**Background**

Heart clinics need a ceiling-mounted angiography C-arm with its patient table. Physicians steer catheters under live X-ray and want steep views without moving the patient. Staff and anaesthesia need the floor around the head.

**Goals**

- Work from the head end and from either side; travel at least 2.5 m along the room.
- Turn the beam at least ±135° about the patient's long axis, at 50°/s or more, and at least ±85° in the plane of its C, so that side views also work from beside the table.
- Image field at least 160 mm square; tube for 80 kW exposures; detector approach at least 250 mm.
- Carry a 204 kg patient on a top that X-rays pass. Top no higher than 860 mm when lowered, with at least 280 mm of lift.
- Tilt at least ±12° at working height. Move the top at least 1.1 m lengthwise and ±150 mm sideways; swivel the table ±100°.

**Constraints**

- 150 systems a year.
- Structural ceiling at 2,720 mm, taking M12 bolts; floor taking M16 anchors. Equipment fixed to the ceiling fits within 6.1 m of length. The ceiling carries at most 1,050 kg.
- Generator, computer, 400 V supply and cooler (2 l/min at 3 bar) stand in separate cabinets.
- Every weight-carrying axis holds when power fails. Staff can then still draw the level top and patient clear by hand.
- Detector and collimator stop the system when touched with no more than 25 N.
- In use all day indoors, splashed with fluids and wiped with disinfectant.
- IEC 60601-1; accessory rails to EN ISO 19054.
- The maker has machining, sheet-metal, welding, painting and assembly shops. Its suppliers offer castings, forgings, extrusions, plastics, composites, electronics and drives.

**Design reasoning**

**Getting ±85° out of a C**

All beam axes should meet in one point, so that a change of angle keeps the heart in view. I put this isocentre 1,080 mm above the floor. A vertical swivel brings the stand to head or side, a horizontal rotation turns the beam about the patient, and the C orbits toward head and feet.

The orbit is the hard one. A C of 185° running in one fixed slider gives 157° of movement, and the brief asks for 170°. A C some 13° longer would reach about 0.2 m further out on the side where patient and table enter. So I let the slider itself run 40° along an outer arc. Together they give −103° to +94°.

The C and its heads weigh about 184 kg, with their centre about 0.36 m from the orbit axis: 184 × 9.81 × 0.36 = 650 N m. The orbit motor gives 56 N m on a pinion of 35 mm radius, so 1,600 N at about 1.04 m, which I rate at 1,650 N m. It pulls on two toothed belts. One alone would hold the C's weight with 620 N of the 1,050 N its teeth bear. The slider's own move also lifts its 47 kg at 1.12 m, about 1,170 N m in all. Its motor and rack give 2,050 N m.

Rotation is closest to its limit. With everything on one side, the C asks 650 N m, the slider 47 × 9.81 × 1.12 × sin 33° = 280, and the arc about 280: some 1,200 N m. The gearmotor's 400 N m through 60:18 teeth gives 1,330, which I rate at 1,300. At 50°/s that load is 1.05 kW of the motor's 1.5 kW. The torque margin, under a tenth, rests on estimated masses: the parts must be weighed before release, and the gearmotor enlarged if need be.

The C's track and its cable box are bent aluminium extrusions, welded, with the roller grooves milled afterwards because welding moves them. The slider is two like sand castings that close round arc and C, so one pattern serves both. Laminated shims under its sixteen rollers take up the castings' and grooves' tolerances, since nobody can reach the rollers once it is shut. The heads of the screws that hold the halves and their gearmotors lie in seats milled 2 mm deep, because on rough cast skin they would settle and lose their pull.

**Hanging it from the ceiling**

About 550 kg hangs below the swivel, with a moment near 5 kN m by my mass estimate. A single central beam with wheels 200 mm apart would see 5 / 0.2 = 25 kN from that moment. Two rails, with the rollers' middles 820 mm apart, cut it to 6 kN. With the arm on the diagonal, the worst roller carries about 5.5 kN of its 9 kN. The opposite corner lifts, so neighbouring rollers are set against opposite flanges. Hardened steel channels line the aluminium rails.

The swivel ring sees about 5.4 + 2 × 5 / 0.295 = 39 kN against a static 281 kN. Being vertical, the swivel works only against friction and inertia: about 230 N m to reach 10°/s in half a second, against 150 × 100/18 = 830 N m, rated 800. Travel asks roughly 300 N: 230 N to bring 770 kg to 150 mm/s in half a second, the rest friction. Its belt drive gives 600 N.

For the hanger I compare a steel box with an aluminium one. Steel of 6 mm and aluminium of 18 mm have nearly the same stiffness and mass, so weight doesn't decide. Shape does: a bowed column, two bearing seats and the cable ways would take many welded plates. I cast it in A356 round one core, with 1.2° of draft, and mill the seats. Bending in the arm is only about 6 MPa, so stiffness governs. Arc and lift housing are cast likewise.

**A patient on a cantilever**

With the top run right out, the patient's weight acts 1.85 m ahead of the column: 204 × 9.81 × 1.85 = 3.7 kN m. The lift runs on four rails on the column's sides. The top's own overhang adds to that moment, and the lift screw, which stands 174 mm ahead of the column, takes about as much off: some 3.6 kN m reach the rails. Their carriages stand 117 mm apart in height, so each bears 3.6 / (4 × 0.117) = 7.7 kN of its 38.7 kN. The lifted mass of about 620 kg is 6.1 kN, against the ball screw drive's 10 kN.

Tilting needs about 4.6 kN m. A geared drive on the pivot would have to give over three times the torque of the whole rotation drive. An electric cylinder works behind the pivot instead. Its arm falls to 171 mm at full head-down tilt, where it must pull about 27 kN of its 32 kN.

The top is a bought carbon-fibre sandwich. It floats on four long rails over two cross rails. A gearmotor moves it lengthwise, because hands shouldn't hold a patient on a slope. Its plates are cut from S355, and their guide seats are milled.

**Heads, skins and lines**

I buy a 100 kW water-cooled tube, the collimator and a detector with a 177 mm field. The detector rides 300 mm on two profile rails. A self-locking Tr18 × 4 screw lifts it, so it stays up if the drive belt breaks. Safety edges on detector and collimator open at 20 N, and capacitive sensors slow both heads beforehand.

At 150 systems a year the plastic covers are vacuum-formed ABS, with 3° of draft on most. The slider's ducts are rotationally moulded and the hose elbows sintered nylon.

Four cables, a glass fibre and two water hoses lead from the ceiling to the C. They pass an energy chain between the rails, a hose on a two-link boom that follows the swivel, the hollow hanger, and two more hoses at arc and C. About 43 m of 7 mm bore at 2 l/min runs at 0.87 m/s and loses about 0.8 bar of the 3.

**Putting it together**

The carriage is built on the bench and run into the rails from the end. Hanger, rotation ring and arc follow. The finished C is held before the arc while the slider halves are bolted round both, then the cables are drawn in. The table grows upward from its floor plate. For service, the bellows peel off, the foot's circuit board comes out on a hatch, and the rotation gearmotor sits on a round and a diamond pin, so a spare fits without reaming.

**Check against the brief**

- **Approach and travel:** met, with ±135° of swivel and 2,875 mm. The stand needs no floor; the table's foot begins 1.75 m behind the top's head end in the working position.
- **Beam angles:** met, +150°/−180° about the patient and −103°/+94° in the C's plane. Toward head and feet, the table ends the swing sooner. Rotation is rated 60°/s; speed under load is to be tested.
- **Field, tube, detector approach:** met, 177 mm, 100 kW and 300 mm.
- **Patient:** the guides carry 204 kg by calculation, with at most 8.8 kN of 26.5 kN; a proof load is to be tested. Metal framing begins about 1.48 m behind the top's head end in the working position. The carbon fibre's X-ray absorption must be had from its supplier.
- **Table height:** met, 775 to 1,100 mm, a lift of 325 mm; the mattress adds 46 mm.
- **Tilt:** met at working height, ±15°.
- **Top and table moves:** met, 1,250 mm, ±175 mm and ±120°.
- **Room:** met, about 5.5 m of fixed length under the 2,720 mm ceiling. The rails hang on M12 bolts and the table stands on M16 anchors; cable troughs and trays need M6 ceiling screws besides, which the buyer must still allow.
- **Ceiling load:** about 900 kg estimated, to be weighed.
- **Cabinets:** 400 V enters at a box in the ceiling and one in the table, water at the ceiling's. The hoses leave 2.2 bar; what couplings, tube and detector lose isn't worked out yet. Battery-backed 24 V and a safety relay must still be agreed with the buyer.
- **Power failure:** brakes, locks and self-locking screws hold every loaded axis, and the cabinets' battery, once agreed, frees the level top. Both are to be tested.
- **Touch:** the edges open at 20 N; the force while stopping is to be tested.
- **Cleaning, all-day use, IEC 60601-1:** the last isn't met until rotation and telescope have their second pinions, and orbit, table lift and tilt are settled; the rest is to be tested. The accessory rails have the standard 25 × 10 mm section; their load is to be tested.

Some weak spots stay open. Fully down, head down and in the last 9 mm to the far side, only the controller keeps a skirt off the lift screw; side stops 15 mm further in would prevent it and leave ±160 mm. The gravest: rotation and telescope each hang on one gear mesh, so a broken tooth would let the C swing down onto patient or staff. Before release each needs a second pinion with its own brake, which closes by itself when motor and axis disagree, and can stop and hold the load alone. Orbit, table lift and tilt each hang on one gearbox and brake too: each needs a second brake at the load, or gears shown to have the safety factor of IEC 60601-1. The model still lacks these second pinions and brakes. Their room and weight are still to be worked out, and with them rotation's load, which has only 100 N m to spare. At peak rotation torque the gearmotor's screws may slip onto their dowel. The 47 mm channels have no room in 47 mm grooves, so some will need fitting. The slider covers' 0.3 mm gaps can close, and the rotation pinion's splines have only 0.03 mm of room. Those screws need more grip, and channels, covers and splines need fits that allow for tolerances. Large cut edges need deburring by hand.

design.py (build123d, millimetres) builds the pieces and their assembly, and ends with product, the parts list, where each made piece names the folder of its shop programs. Its other words: bodies: what moves as one, the first standing still; joins: how the copies of a body hold; joints: a tree, each at 0 in the pose drawn; stops: copies that meet at the end of a range; loops: pins that close a linkage; couples: gears, screws, belts and cables; cables: drawn only; order: each copy with the way it comes from, and how far; show: about six seconds of the product at work; stands: false if it is held, hung or bolted down; mounted: what a wall, door or bench holds; slings: cloth or cord fast to two bodies; carries: the load of its use; yearly: how many are made in a year; spec: the ratings, loads, sizes and flows of such a product; drives: what moves each axis; tools: tool points with their payload; unit: two parts of one bought reducer or screw; tolerances: datums, sizes and fits that matter, by piece. Part 1 of 7:

FILE: design.py
"""Ceiling-mounted angiography C-arm with a telescopic orbit, and its tilting patient table."""

import math
from collections import defaultdict, namedtuple
from contextlib import contextmanager
from functools import cache

from build123d import *


# ---------------------------------------------------------------- Sizes

ISO = 1080  # isocentre above the floor
SWIVEL, ROTATION, TELESCOPE, ORBIT, HEAD_TURN = -46, -57.5, -9, 20, 42
CAST_DRAFT, HOLLOW_DRAFT, FORM_DRAFT = 1.2, 1, 3  # of castings, and of covers that are formed in a hollow tool or over a raised one
SKIN, SEAM = 3, 0.3  # wall of the plastic covers, and half the gap between two
FLAT_T = 3.3  # a formed cover's flats are hardly drawn, and stay thicker

# Track rollers and their grooves, alike in rails, arc and C
ROLLER_D, ROLLER_W, ROLLER_COLLAR, ROLLER_STUD = 40, 20, 6, 16
RACE_H, RACE_T, ROLLER_PLAY = 24, 3, 1  # a steel channel lines each groove: its flanges bear on the bare flanks, and the side rollers run on its web
ROLLER_SET = ROLLER_PLAY / 2 - 0.1  # of two neighbouring rollers, one is set against each flange
GROOVE_W, GROOVE_DEPTH, STUD_L = ROLLER_D + 2 * RACE_T + ROLLER_PLAY, RACE_H + 1, 18
ROLLER_SHIM, ROLLER_SHIM_D = 1, (16.2, 28)  # under each of the slider's rollers, peeled from 2 until its side roller stands 0.1 off the web
RACE_SCREW_ASIDE, RACE_SCREW_END, RACE_GAP = 12, 17, 0.5  # the web's screws lie beside the side rollers' path

# Fixed AT5 belts: two idlers lift each one round its pinion of 44 teeth
BELT_T, BELT_BACK, BELT_PLAY, BELT_PINION_D = 3, 0.9, 0.2, 70  # pinion and loop are drawn to the pitch line
IDLER_D, IDLER_AHEAD, IDLER_PLATE_T = 50, 46.5, 12
IDLER_REACH = IDLER_D / 2 + BELT_BACK + BELT_PLAY
IDLER_ASIDE = math.sqrt((BELT_PINION_D / 2 + IDLER_REACH) ** 2 - IDLER_AHEAD ** 2)
BELT_PITCH, TOOTH_H, TOOTH_W, SEAT_TEETH = 5, 1.2, (2.5, 3.6), 12  # each end lies with twelve teeth in a toothed seat; only these are drawn
CLAMP_L, CLAMP_T, CLAMP_EAR, CLAMP_SQUEEZE, CLAMP_SCREWS = SEAT_TEETH * BELT_PITCH, 5, 12, 0.2, (-20, 0, 20)  # a plate bears on the belt's back alone

# Ceiling
RAIL_L, RAIL_W, RAIL_H, RAIL_LIP = 5090, 50, 80, 12
RAIL_X, RAIL_Y, RAIL_Z = 205, 400, 2604  # middle, inner face, underside
TRAVEL = 2875
TRACKS, TRACK_SCREWS, TRACK_PITCH, END_TRACK_PITCH = 3, 4, 260, 385  # like lengths of channel between the two end tracks, the screws in each, and their pitches
TRACK_L = (TRACK_SCREWS - 1) * TRACK_PITCH + 2 * RACE_SCREW_END
TRACK_SEAM = TRACKS * TRACK_L / 2  # where an end track begins, from the rail's middle
CEILING, SHIMS, SHIM_L, HANGING_Y = 2720, 9, 100, 36
STOP_L, STOP_W, STOP_H, BUFFER_L = 260, 20, 45, 30
PLUG_L = 55
APRON_X, APRON_H, APRON_W, APRON_T = (-1330, 2610), 45, 44, 4
APRON_HOLE = 8.5  # its screws float in these holes, under large washers
TROUGH_X, TROUGH_Y, TROUGH_Z, TROUGH_T = (-1340, 2690), (-600, -470), (2612, CEILING), 4
BRACKET_X, BRACKET_PITCH, BRACKETS, BRACKET_W, BRACKET_T = -946, 566, 7, 60, 4
TENSIONER_L, TENSIONER_T, TENSION_BLOCK_X = 370, 6, (2810, 3060)
TRAVEL_BELT_X, TRAVEL_BELT_W, TRAVEL_SEAT_T, TRAVEL_SEAT_TAIL, TRAVEL_RAMP = (-2070, 2840), 25, 6, 30, 100  # the middles of its two clamps
CAM_X, CAM_L = 1325, 90
TROUGH_SEAM, SPLICE = sum(TROUGH_X) / 2, (64, 40, 4)
TRAY_X, TRAY_L, TRAY_Y, TRAY_Z, TRAY_T, TRAY_LIP = -1150, 1560, (-230, 62), 2648, 3, 24  # two trays under the energy chain
BRIDGE_X, BRIDGE_W, BRIDGE_Z, BRIDGE_T = -130, 110, 2700, 4  # it carries the cables from the trough over rail and travel drive into the tray
CHAIN_W, CHAIN_Y, CHAIN_END_L, CHAIN_FIXED_X, CHAIN_MOVING_X = 56, (-180, 20), 50, 355, 150
CHAIN_Z, CHAIN_ARM_Y, CHAIN_ARM_Z, CHAIN_ARM_T = TRAY_Z + TRAY_T + CHAIN_W / 2, (72, 193, 250), 2684, 6
INLET_BOX, INLET_SOCKET_L = (240, 112, 92), 25
INLET_SOCKETS = ((-28, 62, 42), (28, 62, 42), (-38, 20, 26), (-12, 20, 18), (10, 20, 16), (28, 20, 16), (45, 20, 12))  # across, up, diameter

# Carriage
CARRIAGE_L, CARRIAGE_W, CARRIAGE_H, CARRIAGE_Z = 1490, 900, 120, 2436
DECK_L, DECK_W, DECK_T = 1400, 820, 20
DECK_Z = CARRIAGE_Z + SKIN + DECK_T  # its upper face
BEAM_T, BEAM_TOP, HORN_X, HORN_Z = 20, 2657, -860, (2562, 2644)
CARRIAGE_ROLLERS = (560, 660)  # to each side of the hub
HAT_W, HAT_H, HAT_SPAN, HAT_FOOT, HAT_T = 72, 77, 180, 52, 8
TRAVEL_DRIVE_X = 400
HOSE_D, HOSE_EYE, HOSE_WAY, EYE_T = 80, (570, 2485), 86, 20
CUFF_D, CUFF_L, CUFF_BOSS = 96, 36, 8
RIB_D, RIB_PITCH = 77, 6  # ribs that lie in a hose's corrugations
FITTING_D, FITTING_IN, FITTING_OUT, FITTING_FLOOR, FITTING_SCREW = 95, 21, 10, 6, 12  # a hose fitting in its socket
# A boom of two links carries the ceiling's hose, and follows the swivel
BOOM_AT, BOOM_TUBE, BOOM_WALL = (-910, HOSE_EYE[0], 2540.5), 25, 2
BOOM_L, BOOM_HEADING, BOOM_CUFF, BOOM_SWING = (1215, 680), (133.5, 92), 1095, 95
KNUCKLE_D, KNUCKLE_TOP, KNUCKLE_REACH, TANG_L, TANG_ROOM, TANG_SCREWS = 50, 57.5, 35, 60, 0.5, (15, 45)
BLANK_X, BLANK_Z, BLANK_T = (592, 706), (26, 116), 3

# Crossed roller rings: bore, outside, width, the two bolt circles, bolts in each, their thread
Ring = namedtuple("Ring", "bore od width inner outer count thread")
SWIVEL_RING, ROTATION_RING, HEAD_RING = Ring(210, 380, 40, 240, 350, 16, 12), Ring(160, 295, 35, 184, 270, 12, 10), Ring(55, 120, 15, 65, 105, 8, 5)
RING_STEP, TABLE_RING_STEP = 3, 1  # a spacer ring of this height is drawn as one with the ring that it lies on
RING_SEAT, SEAT_PLAY = 3, 0.2  # depth of the milled recess that carries and centres a ring, and the play of a milled recess or pilot

# Gears: module, teeth, face width
Gear = namedtuple("Gear", "module teeth width")
SWIVEL_GEAR, ROTATION_GEAR, PINION = Gear(4, 100, 20), Gear(4, 60, 30), Gear(4, 18, 32)
HEAD_GEAR, HEAD_PINION = Gear(1.5, 78, 10), Gear(1.5, 18, 10)

# Gearmotors: gearbox size, motor length, nose length, shaft diameter, hub length, mounting face, motor's direction
Motor = namedtuple("Motor", "box length nose shaft hub face lie")
TRAVEL_MOTOR = Motor(72, 170, 50, 24, TRAVEL_BELT_W, "rear", "across")
SWIVEL_MOTOR = Motor(72, 150, 8, 28, 32, "front", "across")
ROTATION_MOTOR = Motor(120, 250, 27, 28, 32, "rear", "across")
TELESCOPE_MOTOR = Motor(72, 205, 3, 24, 28, "rear", "across")
ORBIT_MOTOR = Motor(72, 205, IDLER_PLATE_T, 24, 50, "rear", "across")
LIFT_MOTOR = Motor(40, 110, 21, 8, 15, "front", "in line")
HEAD_MOTOR = Motor(28, 52, 28, 8, 10, "front", "across")
RAISE_MOTOR = Motor(72, 180, 3, 20, 24, "rear", "across")
FLOAT_MOTOR = Motor(72, 110, 21, 20, 16, "front", "across")
SPLINES = {28: (6, 34, 7)}  # ISO 14 by minor diameter: splines, major diameter, width
FLANGE_T, PRESS, PILOT_PLAY, SHAFT_PLAY = 8, 0.01, 0.05, 0.03
DOWEL_D, DOWEL_L = 8, 24
DIAMOND_LAND, DIAMOND_W, DIAMOND_PLAY = 1.6, 6.4, 0.06  # a diamond pin's lands, its width toward the other dowel, and its play in the hole
FIXTURE_D = 6.5  # holes by which a large piece is screwed to the mill's table
SHOULDER, SHAFT_SHORT = 1, 0.5  # a shaft's shoulder stands out of the nose, and its end stays inside the hub
END_WASHERS = {"Shaft washer": (44, 4, 8, 20), "Pulley washer": (26, 3, 6, 16), "Small shaft washer": (14, 2, 3, 10)}  # diameter, thickness, screw, its length
SWIVEL_GEAR_BORE, HEAD_GEAR_BORE, GEAR_BORE, GEAR_PILOT, SWIVEL_PILOT = 160, 52, 150, 4, 5

# Profile rails: rail width and height, height over the carriage, carriage width and length, its holes along and across, thread, the rail's pitch
Guide = namedtuple("Guide", "w h over block_w block_l along across thread pitch")
GUIDE_20, GUIDE_25, GUIDE_30 = Guide(20, 17.5, 30, 44, 78, 36, 32, 5, 60), Guide(23, 22, 36, 48, 84, 35, 35, 6, 60), Guide(28, 26, 45, 60, 98, 40, 40, 8, 80)
GUIDE_25_HIGH = GUIDE_25._replace(over=40)
GUIDE_SEAT, SEAT_SPARE = 1, 2  # a milled seat's depth, and its room beside the shoulder that lines a rail up

# Hanger, from the isocentre; the column lies toward -x
BOW_CENTRE, BOW_R, COLUMN_W, FOOT_Z = (-60, 0, -50), (1527, 1722), 326, -200
ARM_X, ARM_Z, ARM_W = -1030, (1165, 1338), 330
HANGER_WALL = 18
INGATE_X, INGATE_D, INGATE_H = -970, 50, 6  # a pad on the arm's top
HUB_D, HUB_BORE, SHOULDER_D, SPIGOT_H = 270, 176, 320, 5
HUB_Z, SHOULDER_Z = DECK_Z - RING_SEAT - ISO, 1344
COLLAR_D, COLLAR_T = 470, 8
GUSSET, GUSSET_H = ((-500, 1334), (-500, 1205), (-450, 1180), (-30, 1285), (-10, 1334)), 32
PANEL_X, PANEL_Z, PANEL_T = (-1005, -510), (1185, 1325), 2
LINING_ANGLES, LINING_W, LINING_T = (9, 52), 300, 2
COLUMN_PANEL_R = BOW_R[0] + 36, BOW_R[1] - 16
SEAT_X, SEAT_D, SEAT_BORE, SEAT_T = -1555, 320, 236, 45
BACK_X, BACK_W, BACK_Z, FOOT_PLATE_T = -1790, 300, (-190, 250), 20
BACK_STRIP, BACK_RELIEF = 28, 1  # the foot plate lies on two milled strips, clear of the cast rim between them
HATCH_AT, HATCH, HATCH_WINDOW = (80, -20), (92, 140, 6), (78, 108)
INLET_X, INLET_Z = -1290, 1235
ELBOW_AT, ELBOW_D, ELBOW_R, ELBOW_SPIGOT = (-70, -10), 100, 62, 84
GEAR_HUB_D, GEAR_HUB_L = 212, 55

# Arc
ARC_R, ARC_W, ARC_END_Z, ARC_TIP, ARC_WALL = (1190, 1345), 330, -965, 22, 14
ARC_TRACK, ARC_GROOVE = 1270, (-46, 20)
RACK_ANGLES, RACK_Y, RACK_MODULE, RACK_PINION_D, RACK_TIP_ROOM = (-47, 20), (5, 30, 46), 2.5, 125, 2  # teeth, then flange, which the pinion's tips pass over
RACK_SHIM = 3  # peeled until a gauge in the milled grooves finds the rack true
NECK_D, NECK_BORE, NECK_X = 214, 130, SEAT_X + ROTATION_RING.width + RING_STEP
NECK_FILLET = 30  # where the neck meets the arc's back
CORE_HOLES, CORE_HOLE_D = (-40, -22, 15), 70

# Slider
SLIDER_ANGLE, SLIDER_R, CHEEK_T, STEP_R = 11.5, (978, 1305), 18, (1168, 1185)
PAD_D, PAD_H = 32, 2
SCREW_SEAT = 2  # depth of the milled seats that keep its screws' heads off the cast skin
SLIDER_ROLLERS, END_WALL_R, END_WALL_ANGLE = (5, 9.5), (1054, 1172), 9.7
END_WALL_FILLET = 10  # where an end wall meets the cheek
ORBIT_DRIVE_R, ORBIT_DRIVE_ANGLE, ORBIT_BELT_Y = 1115, 5, (-23, 27)
RACK_FLANGE = ARC_R[0] - RACK_SHIM - (ORBIT_DRIVE_R + RACK_PINION_D / 2 + RACK_MODULE + RACK_TIP_ROOM)
DUCT_R, DUCT_Y, DUCT_D, DUCT_ANGLES, DUCT_WALL = 1120, 222, 150, (-20.5, 13), 4
SLIDER_COVER_R, SLIDER_COVER_H = (980, 1161), 30
DUCT_EDGE, LIMITER_D, WASHER_T, PLUG_D = 8, 12.6, 1.6, 20
DUCT_SPACER, DUCT_SCREW_ANGLE, CROSSING_R, ORBIT_MOTOR_LEAN = SLIDER_COVER_H - FLAT_T, 8.5, 1141, 8
CROSSING_Z = (15.5, -15.5, -46.5)  # the cable ways in a cheek; only the first two lead right across, 8 clear of the telescope's pinion
SPOUT_R, SPOUT_Y, SPOUT_ANGLE, SPOUT_L, SPOUT_D, SPOUT_BEND, SPOUT_LEAN, NECK_ROOT, NECK_SEAM = 1340, 244, 15, 85, 104, 62, 20, 9.6, 160

# C, with the beam along z and the detector above
C_R, C_W, C_TRACK, C_ANGLES = (862, 968, 1040), 204, 1005, (-102, 83)
C_BOX_ANGLES, C_CORNER, C_WALL = (-68, 60), 60, 8
C_BELT, C_SEAT_T, C_RAMP = (-100, 81.1), 3.7, 2.8  # the middles of the belts' two clamps
OUTLET_ANGLE, OUTLET_R, OUTLET_Y = -15, 808, (-80, 135)
C_STOPS, C_STOP_RING_D = (C_ANGLES[0] + 1, C_ANGLES[1] - 1), 32  # buffered stops keep the rollers in both ends of each groove

# Tube end
TUBE_Z, TUBE_D, TUBE_END_D, TUBE_X = -850, 180, 140, (-215, 195)
TUBE_SEAT_Z, TUBE_SEAT_Y, TUBE_BOLT_X, TUBE_DOWEL_X = -900, (77, 97), 150, 134
TUBE_PLATE_Z, HEAD_PLATE_T = -736, 12  # its upper face
TUBE_COVER_TOP, TUBE_COVER_EAR, TUBE_COVER_HOLE = -724, 130, 200
STANDOFF_L = {-1: 85, 1: 145}  # the far half is the deeper one
TUBE_COVER_Y = {s: TUBE_SEAT_Y[1] + STANDOFF_L[s] + SKIN for s in STANDOFF_L}
# The near half's sections from its seam outward: y, its two ends, the radius of its belly, and how far its top has fallen
TUBE_COVER_ROWS = ((10, -401, 300, 967, -0.5), (-40, -398, 297, 964, 2.5), (-85, -393, 291, 961, 5), (-120, -384, 274, 957, 7.5), (-150, -369, 240, 949, 11), (-171, -350, 200, 936, 18), (-185, -328, 162, 921, 29))
COLLIMATOR_W, COLLIMATOR_CORNER, COLLIMATOR_SHOULDER, COLLIMATOR_FACE, NOSE_D, NOSE_L = 210, 78, -578, -490, 132, 40
COLLIMATOR_WAY = (-62, 56)
COLLIMATOR_HOLES = ((-38, -690), (-52, -680), (-73, -674), (-97, -520))  # small openings: angle, height
GUARD_TRAVEL, GUARD_ASIDE = 8, 12  # how far the detector's guard and the collimator's cover give on their safety edges, along the beam and across it
COLLIMATOR_D, COLLIMATOR_TOP, SNOUT_D, SNOUT_BORE = COLLIMATOR_W - 2 * (SKIN + GUARD_ASIDE), -600, 104, 86  # the unit under its cover

# Detector end: the lift housing's sections are x, half width, underside, corner radius
LIFT_FACE = -115
LIFT_ROWS = ((-105, 105, 487, 16), (-160, 104, 491, 22), (-215, 103, 501, 30), (-300, 101.5, 550, 48), (-380, 100, 655, 60), (-445, 98.8, 765, 62), (-500, 97.8, 860, 62))
LIFT_WALL, MOUTH_W, MOUTH_Z, HOUSING_WAY_R, HOUSING_WAYS = 8, 88, (501, 925), 922, (-31, 0, 31)
SLIDE_WAY, SENSOR_WAY, MOTOR_WAY, SLIDE_WAY_D = (22, 880), (-50, 765), (-22, 880), 28
LIFT_STROKE, LIFT_DOWN = 300, 260
LIFT_RAIL_Y, LIFT_SCREW_X, LIFT_MOTOR_X, DRIVE_PLATE_Z = 68, -142, -202, (530, 550)
HOSE_GRIP = (-46, 10, 790)  # holds the water hoses above their twist
SLIDE_T, SLIDE_Z = 12, (542, 920)
WAY_COVER_X, WAY_COVER_W, WAY_COVER_TOP, WAY_COVER_FOLDS, WAY_COVER_DEPTH = (-113, -76), 186, 1000, 17, 12  # 416 of cloth for 340
SLIDE_RIM, SLIDE_COVER_Z, DRUM_D, DRUM_TOP = -110, (502, 1010), 210, 625
KEY_Z, KEY_ANGLES = 470, (-100, 15)
KEY_R = DRUM_D / 2 + (SLIDE_COVER_Z[0] - 2 - KEY_Z) * math.tan(math.radians(FORM_DRAFT))
GRIP_X, GRIP_Y, GRIP_Z = (36, 60), (148, 120), (510, 650)  # it stands out furthest at its foot
DETECTOR_W, DETECTOR_CORNER, DETECTOR_FACE, GUARD_H, BUMPER_H = 245, 28, 355, 60, 20
PANEL_W, DETECTOR_NECK_D, DETECTOR_SENSOR_R = 205, 100, 76  # the unit under its guard

# Table
TABLE_X = 1500  # its column
FLOOR_X, FLOOR_W, FLOOR_H, FLOOR_T = (1222, 1762), 620, 28, 25
ANCHORS, ANCHOR_HOLE, ANCHOR_SEAT = ((-160, 215), (0, 265), (170, 235)), 18, (26, 17)  # for the site's M16 anchor screws, ISO 4762
TABLE_RING_Z = FLOOR_T - RING_SEAT
BASE_Z = TABLE_RING_Z + ROTATION_RING.width + TABLE_RING_STEP - RING_SEAT
TABLE_SWIVEL, STOP_R, STOP_D, STOP_HEIGHT = 120, 172, 20, 22
TABLE_BOX_AT, FEED_WAY, BRAKE_WAY, SWIVEL_SENSOR_WAY = (1338, -138), (-18, 93), (1665, -80), (1368, 135)
BRAKE, CROSS_BRAKE_X, LONG_LOCK_X, LOCK_STRIP_T = (120, 36), 1660, 1537, 10
BOLT_R, BOLT_D, BOLT_CATCH, BOLT_LIFT, BOLT_STEP = 168, 20, 10, 10.5, 15  # the swivel's lock
BOLT_TAPER, BOLT_PLAY, INDEX_D, INDEX_L = 5, 0.01, 24, 12  # its spring seats the bolt's cone in a hardened bush
# Four rails on the column's sides carry the ram. With the top run out, 3.6 kN m puts 7.7 kN on each carriage, in the plane of cheek and wall
BASE_T, POST, POST_WALL, POST_TOP, POST_SEAT, RAISE_RAIL_X = 20, (160, 120), 12.5, 618, 1.5, 38
POST_STEP = 54, 34, 12  # the column's top is cut back beside the rails, where the cradle tilts over it: half width, depth, radius
RAISE_STROKE, RAISE_DOWN, RAISE_SCREW, RAISE_NUT_L, RAISE_COLLAR = 325, 163, (1326, -60), 52, 31  # the screw stands on the patient's side
CHEEK_PLATE_T, CHEEK_HALF, CHEEK_FOOT, CHEEK_STEP, RAM_PLATE_T, RAM_PLATE_Z = 25, 86, 255, 470, 20, (270, 378)
RAISE_STOP_Y, RAM_NOTCH = 20, 30  # the upper stop stands in a notch of the ram plate, so low that the cradle tilts over it
PEDESTAL_X, PEDESTAL_W, PANEL_SHEET, PANEL_CORNER = (1285, 1712), 380, 2, 45
PEDESTAL_Z, SEAM_X, FRONT_HOOD_Z, REAR_HOOD_Z, HOOD_X, HOOD_TOP = 33, 1432, 254, 341, 1813, 430
HOOD_CORNER, HOOD_FLOOR_T, PANEL_SCREW, PANEL_POST = 20, 12, (1481, 199), 20
CRADLE_X, CRADLE_W, CRADLE_Z = (1350, 1785), 470, (726, 766)
CRADLE_WINDOW, CRADLE_NOTCH = (196, 184), (46, 14)  # they pass the column and the lift's screw at full tilt with the table down
LUG_TOP, LUG_W, BUSH_D, BUSH_FLANGE, PIVOT_D, PIVOT_PLAY = -42, 25, 41, 12, 35, 0.1
PIVOT_Z = CRADLE_Z[0] + LUG_TOP
# An electric cylinder in the table's middle plane tilts the cradle; at its arm of 180 the rated patient asks 25 kN of it
TILT, TILT_FOOT, TILT_ARM, EYE_W, EYE_D = 15, (138, 305), 182, 40, 68  # its trunnions from the column and above the floor, its eye from the pivot
CYLINDER_W, CYLINDER_TOP, ROD_D, PISTON, TRUNNION_ROOM = 90, 280, 50, (64, 140, 170), 0.15
BELLOWS_X, BELLOWS_W, FOLDS, FOLD_PITCH, FOLD_DEPTH, BELLOWS_COLLAR = (1262, 1850), 450, 13, 21, 24, 22  # 705 of cloth for 542 at full height and tilt
CROSS_RAIL_X, CROSS_BLOCKS, CROSS_STROKE, FLOAT_T, STOP_RING_D = (1380, 1750), 100, 350, 20, 16
FLOAT_GAP, LONG_GAP = (guide.over - 2 * GUIDE_SEAT for guide in (GUIDE_25, GUIDE_25_HIGH))
CROSS_X, CROSS_Z = (1165, 2442), CRADLE_Z[1] + FLOAT_GAP
FRAME_X, FRAME_W, FRAME_Z = (946, 2462), 500, CROSS_Z + FLOAT_T + LONG_GAP
LONG_RAIL_Y, LONG_BLOCK_X, LONG_STROKE = (-170, -115, 115, 170), (1505, 1647), 1250  # 8.8 kN on each of eight carriages
# The lengthwise float's drive: a belt leads from the gearmotor forward to a pinion, which the top's rack never leaves
FLOAT_PINION_AT, FLOAT_PINION_D, FLOAT_BELT_SPAN, FLOAT_RACK, TENSION_ROLLER_D = (1650, -55), 30, 360, (1290, 17, 15), 40
PULLEY_D = {"Screw pulley": 45, "Motor pulley": 18.3, "Float pulley": 62.5}  # HTD 3M of 48 and 20 teeth, HTD 5M of 40
PINION_BEARING = 60, 8, 47  # flange, its thickness, body
DECK_COVER_X, DECK_COVER_W, DECK_COVER_T, HUMP_W, HUMP_H, DECK_GAP = 1692, 480, 2, 196, 21.5, 3.5  # it shuts in the belt drive where the top leaves it bare
SIDE_BEAM_Z, SIDE_BEAM_END, SKIRT_Z, SKIRT_T, SKIRT_SEAM = (815, 928), 2300, (730, 813), 8, 1996
TOP_X, TOP_W, TOP_Z, HEAD_W, NECK_AT, MATTRESS_H = (-530, 2270), 450, 938, 240, (-290, -190), 46
SIDE_RAIL_X, SIDE_RAIL_Z, SIDE_RAIL_GAP = (1000, 2240), 885, 17
SIDE_RAIL_H, SIDE_RAIL_T = 25, 10  # operating-table rail to EN ISO 19054
RAIL_SPACER_L, RAIL_SPACER_Z, RAIL_SPACERS, RAIL_SPACER_PITCH = 40, (-12, 6), 6, 230  # blocks between the modules' hooks and jaws, with two screws each
BEAM_RECESS = FRAME_Z, SIDE_RAIL_Z + RAIL_SPACER_Z[0]  # for the side beam's screws
SHORT_RAIL_X, SHORT_RAIL_Z = (2225, 2345), 756
DRIVE_COVER_X, DRIVE_COVER_W, DRIVE_COVER_Z = (1905, 2115), 400, 585
LEAD_WAY, CROSS_WAY, CROSS_BRAKE_WAY, COVER_WAY = 14, (1945, 55), (1830, 0), (20, 755)
SKIRT_FITTINGS = {"Front skirt": [("Pilot lamp", 1977, 793)], "Rear skirt": [("Bonding pin", 2090, 772), ("Pedal socket", 2345, 790)]}
FITTING_STUD = {"Pilot lamp": (5, SKIRT_T), "Bonding pin": (6, 18), "Pedal socket": (12, SKIRT_T)}  # thread, length
MODULES = (("Short module", 1040), ("Short module", 1134), ("Middle module", 1228), ("Long module", 1360), ("Stick module", 1598))
MODULE_L, MODULE_DEPTH, MODULE_CAP = {"Short module": 88, "Stick module": 88, "Middle module": 126, "Long module": 232}, 105, 3
SOCKET_Y, SOCKET_Z, SOCKET_D, SOCKET_L, SOCKET_SCREWS = -138, 118, 92, 55, (18, 42)
SOCKET_BORE, SOCKET_FLOOR = 48, 8
LUG_T, LUG_L, LUG_BARREL, GROMMET_WALL = 1.7, 18, 5.5, 2  # earth lugs and grommets
BOX, BOX_HOLES, BOX_SOCKET = (60, 60, 31), (48, 48, 31), 12
BOARD, BOARD_HOLES, STANDOFF_H = (100, 70, 1.6), (90, 60), 8
MODULE_BOARD, MODULE_BOARD_HOLES, SPACER_H, MODULE_WALL, MODULE_MIDDLE = (60, 72, 1.6), (52, 64), 10, 5, 55

# Screws, with a locking patch; cap screws are class 12.9, the others 10.9. Heads: diameter, height, socket across flats
PITCH = {3: 0.5, 4: 0.7, 5: 0.8, 6: 1, 8: 1.25, 10: 1.5, 12: 1.75, 16: 2}
CLEAR = {3: 3.4, 4: 4.5, 5: 5.5, 6: 6.6, 8: 9, 10: 11, 12: 13.5}
HEADS = {"Cap": {3: (5.5, 3, 2.5), 4: (7, 4, 3), 5: (8.5, 5, 4), 6: (10, 6, 5), 8: (13, 8, 6), 10: (16, 10, 8), 12: (18, 12, 10)},
         "Button": {3: (5.7, 1.65, 2), 4: (7.6, 2.2, 2.5), 5: (9.5, 2.75, 3), 6: (10.5, 3.3, 4), 8: (14, 4.4, 5), 10: (17.5, 5.5, 6)},
         "Countersunk": {4: (8.96, 2.48, 2.5), 5: (11.2, 3.1, 3), 6: (13.44, 3.72, 4)}}

# ---------------------------------------------------------------- Frames of the links

X, Y, Z = Vector(1, 0, 0), Vector(0, 1, 0), Vector(0, 0, 1)
ROOM = Location()
HANGER = Pos(0, 0, ISO) * Rot(0, 0, SWIVEL)
ARC = HANGER * Rot(ROTATION, 0, 0)
SLIDER = ARC * Rot(0, TELESCOPE, 0)
C_ARM = ARC * Rot(0, ORBIT, 0)
HEAD = C_ARM * Rot(0, 0, HEAD_TURN)
SIDES = (-1, 1)

# Four cables and a glass fibre run through the stand round two water hoses
ANODE, CATHODE, DRIVES, BUS, FLOW, RETURN, IMAGE = range(7)
SOCKETS, BUNDLE_D = [Vector(i, j, i * j) * 10.5 for i in SIDES for j in SIDES], 48
LANES, LINE_D = SOCKETS + [way * 18 for way in (X, Y, Z)], (14, 14, 14, 8, 10, 10, 3)
WATER_APART = LINE_D[FLOW] / 2 + 0.2  # two hoses side by side, from their middle
TABLE_LINES = ((10, -10, 14), (-10, 10, 8), (-10, -10, 5))  # in the table's hose: place and diameter
# At a wall they part into three ways that pass their plugs, 24 across without the split ring nuts: each one's way, and its place in it
WAY_D, WAYS = 28, ((0, -6, 0), (1, -6, 0), (2, 0, 0), (1, 6, -5), (0, 6, 5), (1, 6, 5), (0, 6, -5))


def slope(degrees):
    return math.tan(math.radians(degrees))


def polar(r, angle, y=0):
    """A point in the C's plane; the angle rises from -x toward +z."""
    return Vector(-r * math.cos(math.radians(angle)), y, r * math.sin(math.radians(angle)))


def flat(point):
    return point.X, point.Z


def facing(at, z, x=None):
    return Location(Plane(Vector(at), x_dir=x, z_dir=z))


def point(frame, *at):
    return (frame * Pos(Vector(*at))).position


def heading(frame, way):
    return point(frame, way) - frame.position


def circle(d, count, z=0, first=0.5):
    return [(d / 2 * math.cos(a), d / 2 * math.sin(a), z) for a in (2 * math.pi * (k + first) / count for k in range(count))]


def corners(x, y, z=0):
    return [(i * x / 2, j * y / 2, z) for i in SIDES for j in SIDES]


def centres(a, b):
    return a.module * (a.teeth + b.teeth) / 2


def shaft_z(motor):
    """Where a gearmotor's shaft leaves its nose."""
    return motor.nose + (motor.box if motor.face == "rear" else 0)


def rail_holes(length, pitch):
    """A profile rail's holes at the catalogue's pitch, between its two stop screws, which are length apart."""
    count = int((length - 40) / pitch) + 1
    return [pitch * (k - (count - 1) / 2) for k in range(count)]


# ---------------------------------------------------------------- Layout: every copy with its body, place, screws and way in

Hole = namedtuple("Hole", "at way d depth tap tap_depth cone")
PLACES, HOLES, BODIES = defaultdict(list), defaultdict(list), defaultdict(list, room=[])
PLACE_OF, BODY_OF, GROMMETS, JOINS, ORDER = {}, {}, {}, [], []
STEPS = [ORDER]


def copy_of(name, body, at):
    PLACES[name].append(at)
    copy = f"{name}-{len(PLACES[name])}"
    PLACE_OF[copy], BODY_OF[copy] = at, body
    BODIES[body].append(copy)
    return copy


def step(copies, way=None, travel=150, **words):
    STEPS[-1].append({"put": list(copies), **({"from": way, "travel": travel} if way else {}), **words})


def put(name, body, at, way=None, travel=150, **words):
    """One copy; it comes from the direction way."""
    step([copy := copy_of(name, body, at)], way, travel, **words)
    return copy


def put_unit(name, parts, bodies, at, way=None, travel=150, turned=ROOM, **words):
    """The fixed and the moving part of a bought unit."""
    pair = [copy_of(f"{name} {part}".strip(), body, place) for part, body, place in zip(parts, bodies, (at, at * turned))]
    step(pair, way, travel, **words)
    return pair


@contextmanager
def group(name, way=None, travel=300, **words):
    """What is built aside first, and then goes in as one."""
    STEPS.append([])
    yield
    steps = STEPS.pop()
    STEPS[-1].append({"group": name, "steps": steps})
    step(["@" + name], way, travel, **words)


def join(how, copy, *others):
    JOINS.extend([copy, other, how] for other in others)


def hole(copy, frame, at, way, d, depth, tap=0, tap_depth=0, cone=0):
    """A drilled hole, kept in its piece's own coordinates; one that another copy has already asked for is left out. A piece for either side is countersunk from both."""
    own = PLACE_OF[copy].inverse() * frame
    new = Hole(point(own, at), heading(own, way), d, depth, tap, tap_depth, cone)
    holes = HOLES[copy.rpartition("-")[0]]
    if not any(h.d == d and (new.at - h.at).cross(h.way).length < 0.01 and -0.01 < (new.at - h.at).dot(h.way) < (1 if cone else abs(h.depth)) for h in holes):
        holes.append(new)


def tapped(copy, frame, at, way, d, engaged, wall=100):
    """A thread for so much of a screw; it runs right through a wall that would leave no floor."""
    p = PITCH[d]
    thread = math.ceil(engaged + 2 * p)
    depth = math.ceil(thread + 2 * p + 0.3 * d)
    if depth + 1.5 > wall:
        thread, depth = wall + 2 * p, wall + 4 * p + 0.3 * d
    hole(copy, frame, at, way, round(d - p, 2), depth, d, thread)


def fixture_holes(copy, way, thickness, spots):
    """spots lie on a face, in the piece's own coordinates."""
    for spot in spots:
        hole(copy, PLACE_OF[copy], spot, way, FIXTURE_D, thickness + 4)


def screws(kind, d, length, frame, way, seats, *layers, sink=0, reach=20):
    """Screws along way, with their heads on seats. layers: (copy, thickness) from the head on, None for air; the last is tapped."""
    made = []
    for seat in map(Vector, seats):
        made.append(copy_of(f"{kind} screw M{d}x{length}", BODY_OF[layers[-1][0]], frame * facing(seat, -way)))
        if sink:
            hole(layers[0][0], frame, seat - way * sink, way, HEADS[kind][d][0] + 1, -sink)
        deep = 0
        for copy, thickness in layers[:-1]:
            if copy:
                hole(copy, frame, seat + way * deep, way, CLEAR[d], thickness + 0.3 * d + 1.5, cone=HEADS[kind][d][0] * (kind == "Countersunk" and not deep))
            deep += thickness
        tapped(layers[-1][0], frame, seat + way * deep, way, d, length - deep, layers[-1][1])
    step(made, heading(frame, -way), length + sink + reach)
    return made


def put_ring(name, ring, bodies, at, seat, length, way):
    """A crossed roller ring, its outer ring screwed to seat."""
    pair = put_unit(name, ("outer ring", "inner ring"), bodies, at, way)
    sink = ring.thread
    screws("Cap", ring.thread, length, at, -Z, circle(ring.outer, ring.count, ring.width - sink), (pair[0], ring.width - sink), seat, sink=sink)
    return pair


def put_gearmotor(name, motor, bodies, at, seat, d, length, phase=0, through=None, path=None, sink=0):
    """A gearmotor on seat: screwed down by its ears, or into its gearbox through the seat, by screws of that kind."""
    up = Z if motor.face == "rear" else -Z
    pair = put_unit(name, ("", "shaft"), bodies, at, turned=Rot(0, 0, phase), **({"path": path} if path else {"way": heading(at, up)}))
    if through:
        screws(through, d, length, at, up, corners(motor.box * 2 / 3, motor.box * 2 / 3, up.Z * (sink - seat[1])), (seat[0], seat[1] - sink), (pair[0], motor.box), sink=sink)
    else:
        screws("Cap", d, length, at, -up, corners(motor.box - 3 * d, motor.box + 2.5 * d, up.Z * FLANGE_T), (pair[0], FLANGE_T), seat)
    return pair


def put_hub(name, motor, shaft, at=None, washer=None):
    """A pinion or pulley on its key; an end washer and a screw clamp it against the shaft's shoulder."""
    at = at or PLACE_OF[shaft] * Pos(0, 0, shaft_z(motor) + SHOULDER)
    hub = put(name, BODY_OF[shaft], at, heading(at, Z), 60)
    put_end_washer(washer or ("Shaft washer" if motor.shaft > 12 else "Small shaft washer"), at * Pos(0, 0, motor.hub), shaft, SHAFT_SHORT)
    return hub


def put_end_washer(name, at, shaft, gap=0):
    _, t, d, length = END_WASHERS[name]
    put(name, BODY_OF[shaft], at, heading(at, Z), 30)
    screws("Button", d, length, at, -Z, [(0, 0, t)], (None, t + gap), (shaft, 100))


def put_dowels(frame, way, spots, outer, inner):
    """Dowels that are driven along way through outer, a copy and its thickness, until half of each is in inner; their holes are reamed through both at assembly."""
    for spot in map(Vector, spots):
        hole(outer[0], frame, spot - way * outer[1], way, DOWEL_D, outer[1] + 5)
        hole(inner, frame, spot, way, DOWEL_D, DOWEL_L / 2 + 4)
        join("press", put("Dowel", BODY_OF[inner], frame * facing(spot - way * DOWEL_L / 2, way), heading(frame, -way), outer[1] + DOWEL_L), inner)


def put_stud(name, d, length, at, seat):
    """A fitting that is screwed in by its own stud."""
    tapped(seat[0], at, (0, 0, 0), -Z, d, length, seat[1])
    return put(name, BODY_OF[seat[0]], at, heading(at, Z), length + 20)


def put_omega(axis, motor, pair, at, length):
    """The head that wraps a fixed belt round its pinion; at lies on the gearbox's face, with y toward the belt."""
    name, body, up = axis.capitalize(), BODY_OF[pair[0]], heading(at, Z)
    head = copy_of(f"{name} belt head", body, at)
    idlers = [copy_of(f"{name} idler", f"{axis} idler {k + 1}", at * Pos(s * IDLER_ASIDE, IDLER_AHEAD, motor.nose + SHOULDER)) for k, s in enumerate(SIDES)]
    step([head, *idlers], up, 120)
    screws("Cap", 6, length, at, -Z, corners(56, 30, motor.nose - 7), (head, motor.nose - 7), (pair[0], 36), sink=7)
    pinion = put_hub(f"{name} pinion", motor, pair[1])
    put(f"{name} belt loop", body, at * Pos(0, 0, motor.nose), in_place="wound")
    return pinion, idlers


def put_plug(d, at, seat):
    join("press", put(f"Hole plug {d}", BODY_OF[seat], at, heading(at, Z), 40), seat)


def put_grommet(d, wall, at, seat):
    """A rubber bush, pushed into its hole from the side that at faces."""
    GROMMETS[name := f"Grommet {d}x{wall}"] = d, wall
    join("press", put(name, BODY_OF[seat], at, heading(at, Z), wall + 8), seat)


def put_insert(at, seat, name="Cable insert"):
    """A split rubber insert that grips each cable where a hose ends."""
    join("press", put(name, BODY_OF[seat], at, heading(at, Z), 70), seat)


def put_fitting(at, socket, wall):
    """A split fitting that closes on a hose's corrugations; its socket keeps it shut, and three screws keep it in."""
    fitting = put("Hose fitting", BODY_OF[socket], at, heading(at, Z), 40)
    for angle in (0, 120, 240):
        air = SPOUT_D / 2 - wall - (FITTING_D - 0.4) / 2
        screws("Button", 4, 10, at * Rot(0, 0, angle), X, [(-SPOUT_D / 2, 0, -FITTING_SCREW)], (socket, wall), (None, air), (fitting, (FITTING_D - 0.4 - HOSE_D) / 2))
    return fitting


def put_elbow(at, seat):
    with group(f"elbow on the {BODY_OF[seat]}", heading(at, Z), 150):
        elbow = put("Hose elbow", BODY_OF[seat], at)
        put_fitting(at * facing((ELBOW_R + FITTING_IN, 0, ELBOW_R), X, Y), elbow, (SPOUT_D - FITTING_D) / 2)
    join("glue", elbow, seat)


def put_races(name, r, angles, half, frame, seat):
    """The bowed channels in a link's two grooves; half is the link's half width."""
    span = angles[1] - angles[0] - 2 * math.degrees(RACE_SCREW_END / r)
    gaps = round(span / 20)
    for s in SIDES:
        at = frame * Rot(0, sum(angles) / 2, 0) * Pos(0, s * (half - GROOVE_DEPTH), 0) * Rot(90 - 90 * s, 0, 0)
        race = put(name, BODY_OF[seat[0]], at, heading(at, Y), 60)
        screws("Countersunk", 4, 10, at, -Y, [polar(r - RACE_SCREW_ASIDE, span * (k / gaps - 0.5), RACE_T) for k in range(gaps + 1)], (race, RACE_T), seat)


def put_belt_clamp(name, belts, at, width, seat_t, length, *under):
    """A plate that six screws draw onto the belt's back; at lies under the seat, with y along the belt."""
    low = seat_t - TOOTH_H + BELT_T - CLAMP_SQUEEZE
    clamp = put(name, BODY_OF[under[0][0]], at * Pos(0, 0, low), heading(at, Z), 30)
    screws("Countersunk", 5, length, at, -Z, [(s * (width + CLAMP_EAR) / 2, y, low + CLAMP_T) for s in SIDES for y in CLAMP_SCREWS], (clamp, CLAMP_T), (None, low - seat_t), *under)
    join("clamp", clamp, *belts)


def put_earth(at, seat):
    """A lug on a bare spot, under a spring washer and a screw of its own; the wire leaves along x."""
    lug = put("Earth lug", BODY_OF[seat[0]], at, heading(at, Z), 12)
    put("Spring washer", BODY_OF[seat[0]], at * Pos(0, 0, LUG_T), heading(at, Z), 12)
    screws("Cap", 6, 12, at, -Z, [(0, 0, LUG_T + WASHER_T)], (None, LUG_T + WASHER_T), seat)
    return lug


def put_rail(name, guide, at, span, seat, length):
    """A profile rail. The screws at its ends, span apart, stand on it as stops, and follow the carriages."""
    rail = put(name, BODY_OF[seat[0]], at, heading(at, Z))
    sink = guide.thread + 2
    screws("Cap", guide.thread, length, at, -Z, [(x, 0, guide.h - sink) for x in rail_holes(span, guide.pitch)], (rail, guide.h - sink), seat, sink=sink)
    return rail


def put_rail_stop(rail, guide, x, seat, length, soft=False):
    """soft: a rubber ring on the screw's head takes the knock of a float."""
    screw = screws("Cap", guide.thread, length, PLACE_OF[rail], -Z, [(x, 0, guide.h)], (rail, guide.h), seat)[0]
    if not soft:
        return screw
    join("press", ring := put("Stop ring", BODY_OF[rail], PLACE_OF[screw], heading(PLACE_OF[screw], Z), 12), screw)
    return ring

def screw_block(block, guide, length, *layers, sink=0):
    (first, thickness), *rest = layers
    seats = corners(guide.along, guide.across, guide.over + sum(t for _, t in layers) - sink)
    screws("Cap", guide.thread, length, PLACE_OF[block], -Z, seats, (first, thickness - sink), *rest, (block, guide.over), sink=sink)


def screw_float_block(block, guide, plate):
    at, t = PLACE_OF[block], FLOAT_T - GUIDE_SEAT
    step([copy_of("Washer", BODY_OF[plate], at * Pos(p)) for p in corners(guide.along, guide.across, guide.over + t)], heading(at, Z), 20)
    screw_block(block, guide, 30, (None, WASHER_T), (plate, t))


def put_set_screw(at, hub, wall):
    """Its tip lies at at, and the hub's wall begins there."""
    tapped(hub, at, (0, 0, wall), -Z, 6, wall, wall)
    put("Set screw", BODY_OF[hub], at * Pos(0, 0, 10 - SHAFT_PLAY / 2), heading(at, Z), wall + 20)


def put_sensor(at, seat, name="Position sensor"):
    sensor = put(name, BODY_OF[seat[0]], at, heading(at, Z), 60)
    screws("Cap", 4, 20, at, -Z, [(s * 13, 0, 12) for s in SIDES], (sensor, 12), seat)
    return sensor


def put_board(at, seat):
    body, up = BODY_OF[seat[0]], heading(at, Z)
    posts = [copy_of("Board standoff", body, at * Pos(p)) for p in corners(*BOARD_HOLES)]
    step(posts, up, 30)
    for p in corners(*BOARD_HOLES):
        tapped(seat[0], at, p, -Z, 3, 6, seat[1])
    board = put("Node board", body, at * Pos(0, 0, STANDOFF_H), up, 60)
    step([copy_of("Button screw M3x6", body, at * Pos(p)) for p in corners(*BOARD_HOLES, STANDOFF_H + BOARD[2])], up, 30)
    return board


def screw_brake(brake, d, length, seat):
    screws("Cap", d, length, PLACE_OF[brake], Z, [(s * BRAKE[0] / 4, 0, -seat[1]) for s in SIDES], seat, (brake, 26))


def put_stop(at, seat):
    stop = put("Stop sleeve", BODY_OF[seat[0]], at, heading(at, Z), 40)
    screws("Button", 10, 40, at, -Z, [(0, 0, STOP_HEIGHT)], (None, STOP_HEIGHT), seat)
    return stop


def put_groove_stop(at, seat):
    """A sleeve in a rubber ring, bolted through a groove's floor; the nut goes in by the track's open end, toward which at's x points."""
    body, up = BODY_OF[seat[0]], heading(at, Z)
    hole(seat[0], at, (0, 0, 0), -Z, CLEAR[10], seat[1] + 5)
    sleeve = put("Stop sleeve", body, at, up, 40)
    join("press", put("Orbit stop ring", body, at, up, 40), sleeve)
    put("Button screw M10x45", body, at * Pos(0, 0, STOP_HEIGHT), up, 65)
    put("Flange nut", body, at * facing((0, 0, -seat[1]), -Z, X), path=[-up * 15, heading(at, X) * 40])


def put_roller(at, seat, shim=0):
    """at lies under the roller's collar; a shim takes its thickness from the seat."""
    tapped(seat[0], at, (0, 0, -shim), -Z, ROLLER_STUD, STUD_L - shim, seat[1] - shim)
    if shim:
        put("Roller shim", BODY_OF[seat[0]], at * Pos(0, 0, -shim), heading(at, Z), 20)
    return put("Track roller", BODY_OF[seat[0]], at, heading(at, Z), 60)


def put_turntable(name, plate, body, at, dress=lambda unit: None):
    """Ring, gearmotor and gears that turn the detector or the collimator; at lies on the plate's outer face."""
    fixed, seat = BODY_OF[plate], (plate, HEAD_PLATE_T)
    ring = put_ring("Head bearing", HEAD_RING, (fixed, body), at, seat, 20, heading(at, Z))
    side = 1 if heading(at, Z).dot(heading(C_ARM, Z)) > 0 else -1
    place = at * Pos(0, side * centres(HEAD_GEAR, HEAD_PINION), -HEAD_PLATE_T) * Rot(0, 0, 180)
    motor = put_gearmotor("Head gearmotor", HEAD_MOTOR, (fixed, f"{body} pinion"), place, seat, 3, 16, 90 + 180 / HEAD_PINION.teeth)
    pinion = put_hub("Head pinion", HEAD_MOTOR, motor[1])
    top = HEAD_RING.width + RING_STEP
    gear = put("Head gear", body, at * Pos(0, 0, top) * Rot(0, 0, 90), heading(at, Z))
    with group(f"{body} unit", heading(at, Z)):
        dress(unit := put(name, body, HEAD))
    screws("Cap", 5, 35, at, Z, circle(HEAD_RING.inner, HEAD_RING.count), (ring[1], top), (gear, HEAD_GEAR.width), (unit, 40))
    return unit, motor, pinion, gear


# Ceiling rails
RAIL_AT = {1: Pos(RAIL_X, RAIL_Y, RAIL_Z), -1: Pos(RAIL_X, -RAIL_Y, RAIL_Z) * Rot(0, 0, 180)}
ROLLER_Z = RAIL_Z + RAIL_LIP + GROOVE_W / 2
BUFFER_X = TRAVEL / 2 + CARRIAGE_ROLLERS[1] + ROLLER_D / 2  # from the rail's middle
SHIM_X = [BRACKET_PITCH * (k - SHIMS // 2) for k in range(SHIMS)]
shims, rails = {}, {}
for s in SIDES:
    for x in SHIM_X:
        shims[s, x] = put("Ceiling shim", "room", RAIL_AT[s] * Pos(x, RAIL_W / 2, RAIL_H), -Z)
        for e in SIDES:  # for the ceiling's own bolts
            hole(shims[s, x], PLACE_OF[shims[s, x]], (e * 32, 0, 0), Z, CLEAR[12], CEILING - RAIL_Z - RAIL_H + 6)
            hole(shims[s, x], PLACE_OF[shims[s, x]], (e * 32, 0, 0), Z, 20, -13)
    rails[s] = put("Ceiling rail", "room", RAIL_AT[s], -Z)
    for x in SHIM_X:
        screws("Button", 10, 100, RAIL_AT[s], Z, [(x, HANGING_Y, 0)], (rails[s], RAIL_H), (shims[s, x], CEILING - RAIL_Z - RAIL_H))
    at = RAIL_AT[s] * facing((0, GROOVE_DEPTH, RAIL_LIP + GROOVE_W / 2), -Y, X)
    for name, place, stations in (*[("Rail track", at * Pos(TRACK_L * (k + 0.5) - TRACK_SEAM, 0, 0), [RACE_SCREW_END + j * TRACK_PITCH - TRACK_L / 2 for j in range(TRACK_SCREWS)]) for k in range(TRACKS)],
                                  *[("End track", at * Rot(0, 0, turn), [TRACK_SEAM + RACE_SCREW_END + k * END_TRACK_PITCH for k in range(3)]) for turn in (0, 180)]):
        race = put(name, "room", place, -s * Y, 60)
        screws("Countersunk", 4, 10, place, -Z, [(x, -RACE_SCREW_ASIDE, RACE_T) for x in stations], (race, RACE_T), (rails[s], RAIL_W - GROOVE_DEPTH))
apron = put("Rail apron", "room", ROOM, -Z)
seats = [Vector(BRACKET_X + BRACKET_PITCH * (k - 0.5), -RAIL_Y - RAIL_W + 18, RAIL_Z - APRON_T - WASHER_T) for k in range(BRACKETS)]
for seat in seats:
    hole(apron, ROOM, seat + Z * WASHER_T, Z, APRON_HOLE, APRON_T + 4)
step([copy_of("Large washer", "room", Pos(seat)) for seat in seats], -Z, 20)
screws("Button", 6, 16, ROOM, Z, seats, (None, WASHER_T + APRON_T), (rails[-1], 100))
for x in (RAIL_X + x for x in SHIM_X if APRON_X[0] < RAIL_X + x < APRON_X[1]):  # round the rail's screws
    hole(apron, ROOM, (x, -RAIL_Y - HANGING_Y, RAIL_Z), -Z, 18.5, APRON_T + 7)

# Carriage
BEAM_Y = RAIL_Y - ROLLER_COLLAR  # the beams' outer faces
SWIVEL_AT = Pos(0, 0, DECK_Z - RING_SEAT)
SWIVEL_DRIVE = Pos(centres(SWIVEL_GEAR, PINION), 0, DECK_Z)
TRAVEL_DRIVE = Pos(TRAVEL_DRIVE_X, -RAIL_Y + BELT_T + IDLER_REACH + IDLER_AHEAD, DECK_Z) * Rot(0, 0, 90)
HAT_SEATS = [(x, s * (HAT_SPAN / 2 + HAT_FOOT - 10), HAT_T) for x in (-20, 20) for s in SIDES]
with group("carriage", -X, 3400):
    deck = put("Carriage plate", "carriage", ROOM)
    fixture_holes(deck, -Z, DECK_T, corners(460, 460, DECK_Z) + corners(DECK_L - 60, 600, DECK_Z))
    beams = {s: put("Carriage beam", "carriage", Pos(0, s * (BEAM_Y - BEAM_T / 2), 0), Z) for s in SIDES}
    join("weld", deck, *beams.values())  # MAG fillet welds
    rollers = {(s, x): put_roller(facing((x, s * BEAM_Y, ROLLER_Z - e * ROLLER_SET), s * Y), (beams[s], BEAM_T)) for s in SIDES for e, r in zip(SIDES, CARRIAGE_ROLLERS) for x in (-r, r)}
    swivel_ring = put_ring("Swivel bearing", SWIVEL_RING, ("carriage", "hanger"), SWIVEL_AT, (deck, DECK_T - RING_SEAT), 45, Z)
    with group("travel drive", Z):
        travel_hat = put("Motor bracket", "carriage", TRAVEL_DRIVE)
        travel_motor = put_gearmotor("Travel gearmotor", TRAVEL_MOTOR, ("carriage", "travel pinion"), TRAVEL_DRIVE * Pos(0, 0, HAT_H), (travel_hat, HAT_T), 6, 16)
        travel_pinion, travel_idlers = put_omega("travel", TRAVEL_MOTOR, travel_motor, PLACE_OF[travel_motor[0]] * Pos(0, 0, TRAVEL_MOTOR.box) * Rot(0, 0, 90), 60)
    screws("Cap", 8, 20, TRAVEL_DRIVE, -Z, HAT_SEATS, (travel_hat, HAT_T), (deck, DECK_T))
    carriage_board = put_board(Pos(-450, -325, DECK_Z), (deck, DECK_T))
    swivel_sensor = put_sensor(Pos(-200, 0, DECK_Z) * Rot(0, 0, 90), (deck, DECK_T))
    travel_sensor = put_sensor(Pos(CARRIAGE_ROLLERS[0] + 50, BEAM_Y - BEAM_T / 2 - 2, BEAM_TOP), (beams[1], 100))
hose_clamp = put("Hose clamp", "carriage", ROOM, -X)
screws("Cap", 8, 35, ROOM, X, [(HORN_X - EYE_T, BEAM_Y - BEAM_T / 2, z) for z in (HORN_Z[0] + 12, HORN_Z[1] - 12)], (hose_clamp, EYE_T), (beams[1], 100))
put_grommet(HOSE_WAY, EYE_T, facing((HORN_X - EYE_T, *HOSE_EYE), -X), hose_clamp)
for turn in (0, 180):
    cover = put("Carriage cover", "carriage", Pos(0, 0, CARRIAGE_Z) * Rot(0, 0, turn), heading(Rot(0, 0, turn), X), 900)
    screws("Button", 5, 12, PLACE_OF[cover], Z, [(x, s * (DECK_W / 2 - 10), 0) for x in (90, 380, 660) for s in SIDES], (cover, SKIN), (deck, DECK_T))
    if not turn:  # on the near wall, which leans with the form's draft
        at = Pos(0, -CARRIAGE_W / 2, CARRIAGE_Z + CARRIAGE_H + 20) * Rot(FORM_DRAFT, 0, 0) * Pos(0, 0, -CARRIAGE_H - 20)
        join("glue", put("Blanking plate", "carriage", at, heading(at, -Y), 40), cover)

# The hose's boom. Each link's frame lies on its hinge, with x along it
BOOM = Pos(BOOM_AT) * Rot(0, 0, BOOM_HEADING[0])
JIB = BOOM * Pos(BOOM_L[0], 0, 0) * Rot(0, 0, BOOM_HEADING[1] - BOOM_HEADING[0])
CUFF_DROP = BOOM_TUBE / 2 + CUFF_BOSS + CUFF_D / 2
HUNG_CUFFS = BOOM * Pos(BOOM_CUFF, 0, -CUFF_DROP) * Rot(0, 0, -13.5), JIB * Pos(BOOM_L[1], 0, -CUFF_DROP) * Rot(0, 0, -55)  # x along the hose


def screw_tang(at, tube, knuckle):
    screws("Button", 5, 12, at, -Y, [(KNUCKLE_REACH + x, BOOM_TUBE / 2, 0) for x in TANG_SCREWS], (tube, BOOM_WALL), (knuckle, BOOM_TUBE - 2 * BOOM_WALL))


shoulder = put_unit("Shoulder hinge", ("", "leaf"), ("carriage", "boom"), Pos(BOOM_AT) * Rot(0, 0, 180), -X, 100, Rot(0, 0, BOOM_HEADING[0] - 180))
screws("Cap", 6, 30, Pos(BOOM_AT), -X, [(HORN_X - BOOM_AT[0], s * 13, z) for s in SIDES for z in (22, KNUCKLE_TOP - 9)], (hose_clamp, EYE_T), (shoulder[0], 100))
boom_tube = put("Boom tube", "boom", BOOM, heading(BOOM, X), 100)
screw_tang(BOOM, boom_tube, shoulder[1])
knee = put_unit("Elbow hinge", ("", "leaf"), ("boom", "jib"), BOOM * Pos(BOOM_L[0], 0, 0), heading(BOOM, X), 100, Rot(0, 0, BOOM_HEADING[1] - BOOM_HEADING[0]))
screw_tang(PLACE_OF[knee[0]] * Rot(0, 180, 0), boom_tube, knee[0])
jib_tube = put("Jib tube", "jib", JIB, heading(JIB, X), 100)
screw_tang(JIB, jib_tube, knee[1])
join("press", put("Tube plug", "jib", JIB * facing((BOOM_L[1] + BOOM_TUBE, 0, 0), X, Y), heading(JIB, X), 30), jib_tube)
for at, tube in zip(HUNG_CUFFS, (boom_tube, jib_tube)):
    cuff = put("Hose cuff", BODY_OF[tube], at * facing((0, 0, 0), X, -Z), -Z, 60)
    screws("Button", 6, 35, at, -Z, [(0, 0, CUFF_DROP + BOOM_TUBE / 2)], (tube, BOOM_TUBE), (cuff, CUFF_BOSS + (CUFF_D - HOSE_D) / 2))

# What the rails carry
buffers = {}
for s in SIDES:
    for end in SIDES:
        at = RAIL_AT[s] * Pos(end * (BUFFER_X + BUFFER_L + STOP_L / 2), GROOVE_DEPTH - STOP_W / 2, RAIL_LIP + GROOVE_W / 2) * Rot(0, 90 + 90 * end, 0)
        stop = put("End stop", "room", at, -s * Y)
        screws("Cap", 8, 35, at, Y, [(x, -STOP_W / 2, 0) for x in (-80, 80)], (stop, STOP_W), (rails[s], RAIL_W - GROOVE_DEPTH))
        tapped(stop, at, (STOP_L / 2, 0, 0), -X, 6, 12)
        buffers[s, s * end] = put("Buffer", "room", at * facing((STOP_L / 2, 0, 0), X), heading(at, X), 40)
        join("glue", put("Rail plug", "room", RAIL_AT[s] * Pos(end * (RAIL_L - PLUG_L) / 2, GROOVE_DEPTH - 10, RAIL_LIP + GROOVE_W / 2), -s * Y), rails[s])
cam = put("Reference cam", "room", Pos(CAM_X, RAIL_Y, RAIL_Z + RAIL_H - 10), -Y)
screws("Button", 5, 16, PLACE_OF[cam], Y, [(x, -6, 0) for x in (-25, 25)], (cam, 6), (rails[1], 100))
RAIL_END, TRAVEL_BELT_Z = RAIL_X + RAIL_L / 2, RAIL_Z + RAIL_H - TRAVEL_BELT_W / 2
tensioner = put("Tensioner frame", "room", Pos(RAIL_END, -RAIL_Y - RAIL_W / 2, RAIL_Z), X)
screws("Cap", 6, 20, PLACE_OF[tensioner], -X, [(TENSIONER_T, -11, z) for z in (9, 23)], (tensioner, TENSIONER_T), (rails[-1], 100))
tension_block = put("Tension block", "room", Pos(0, -RAIL_Y, 0), -Y)
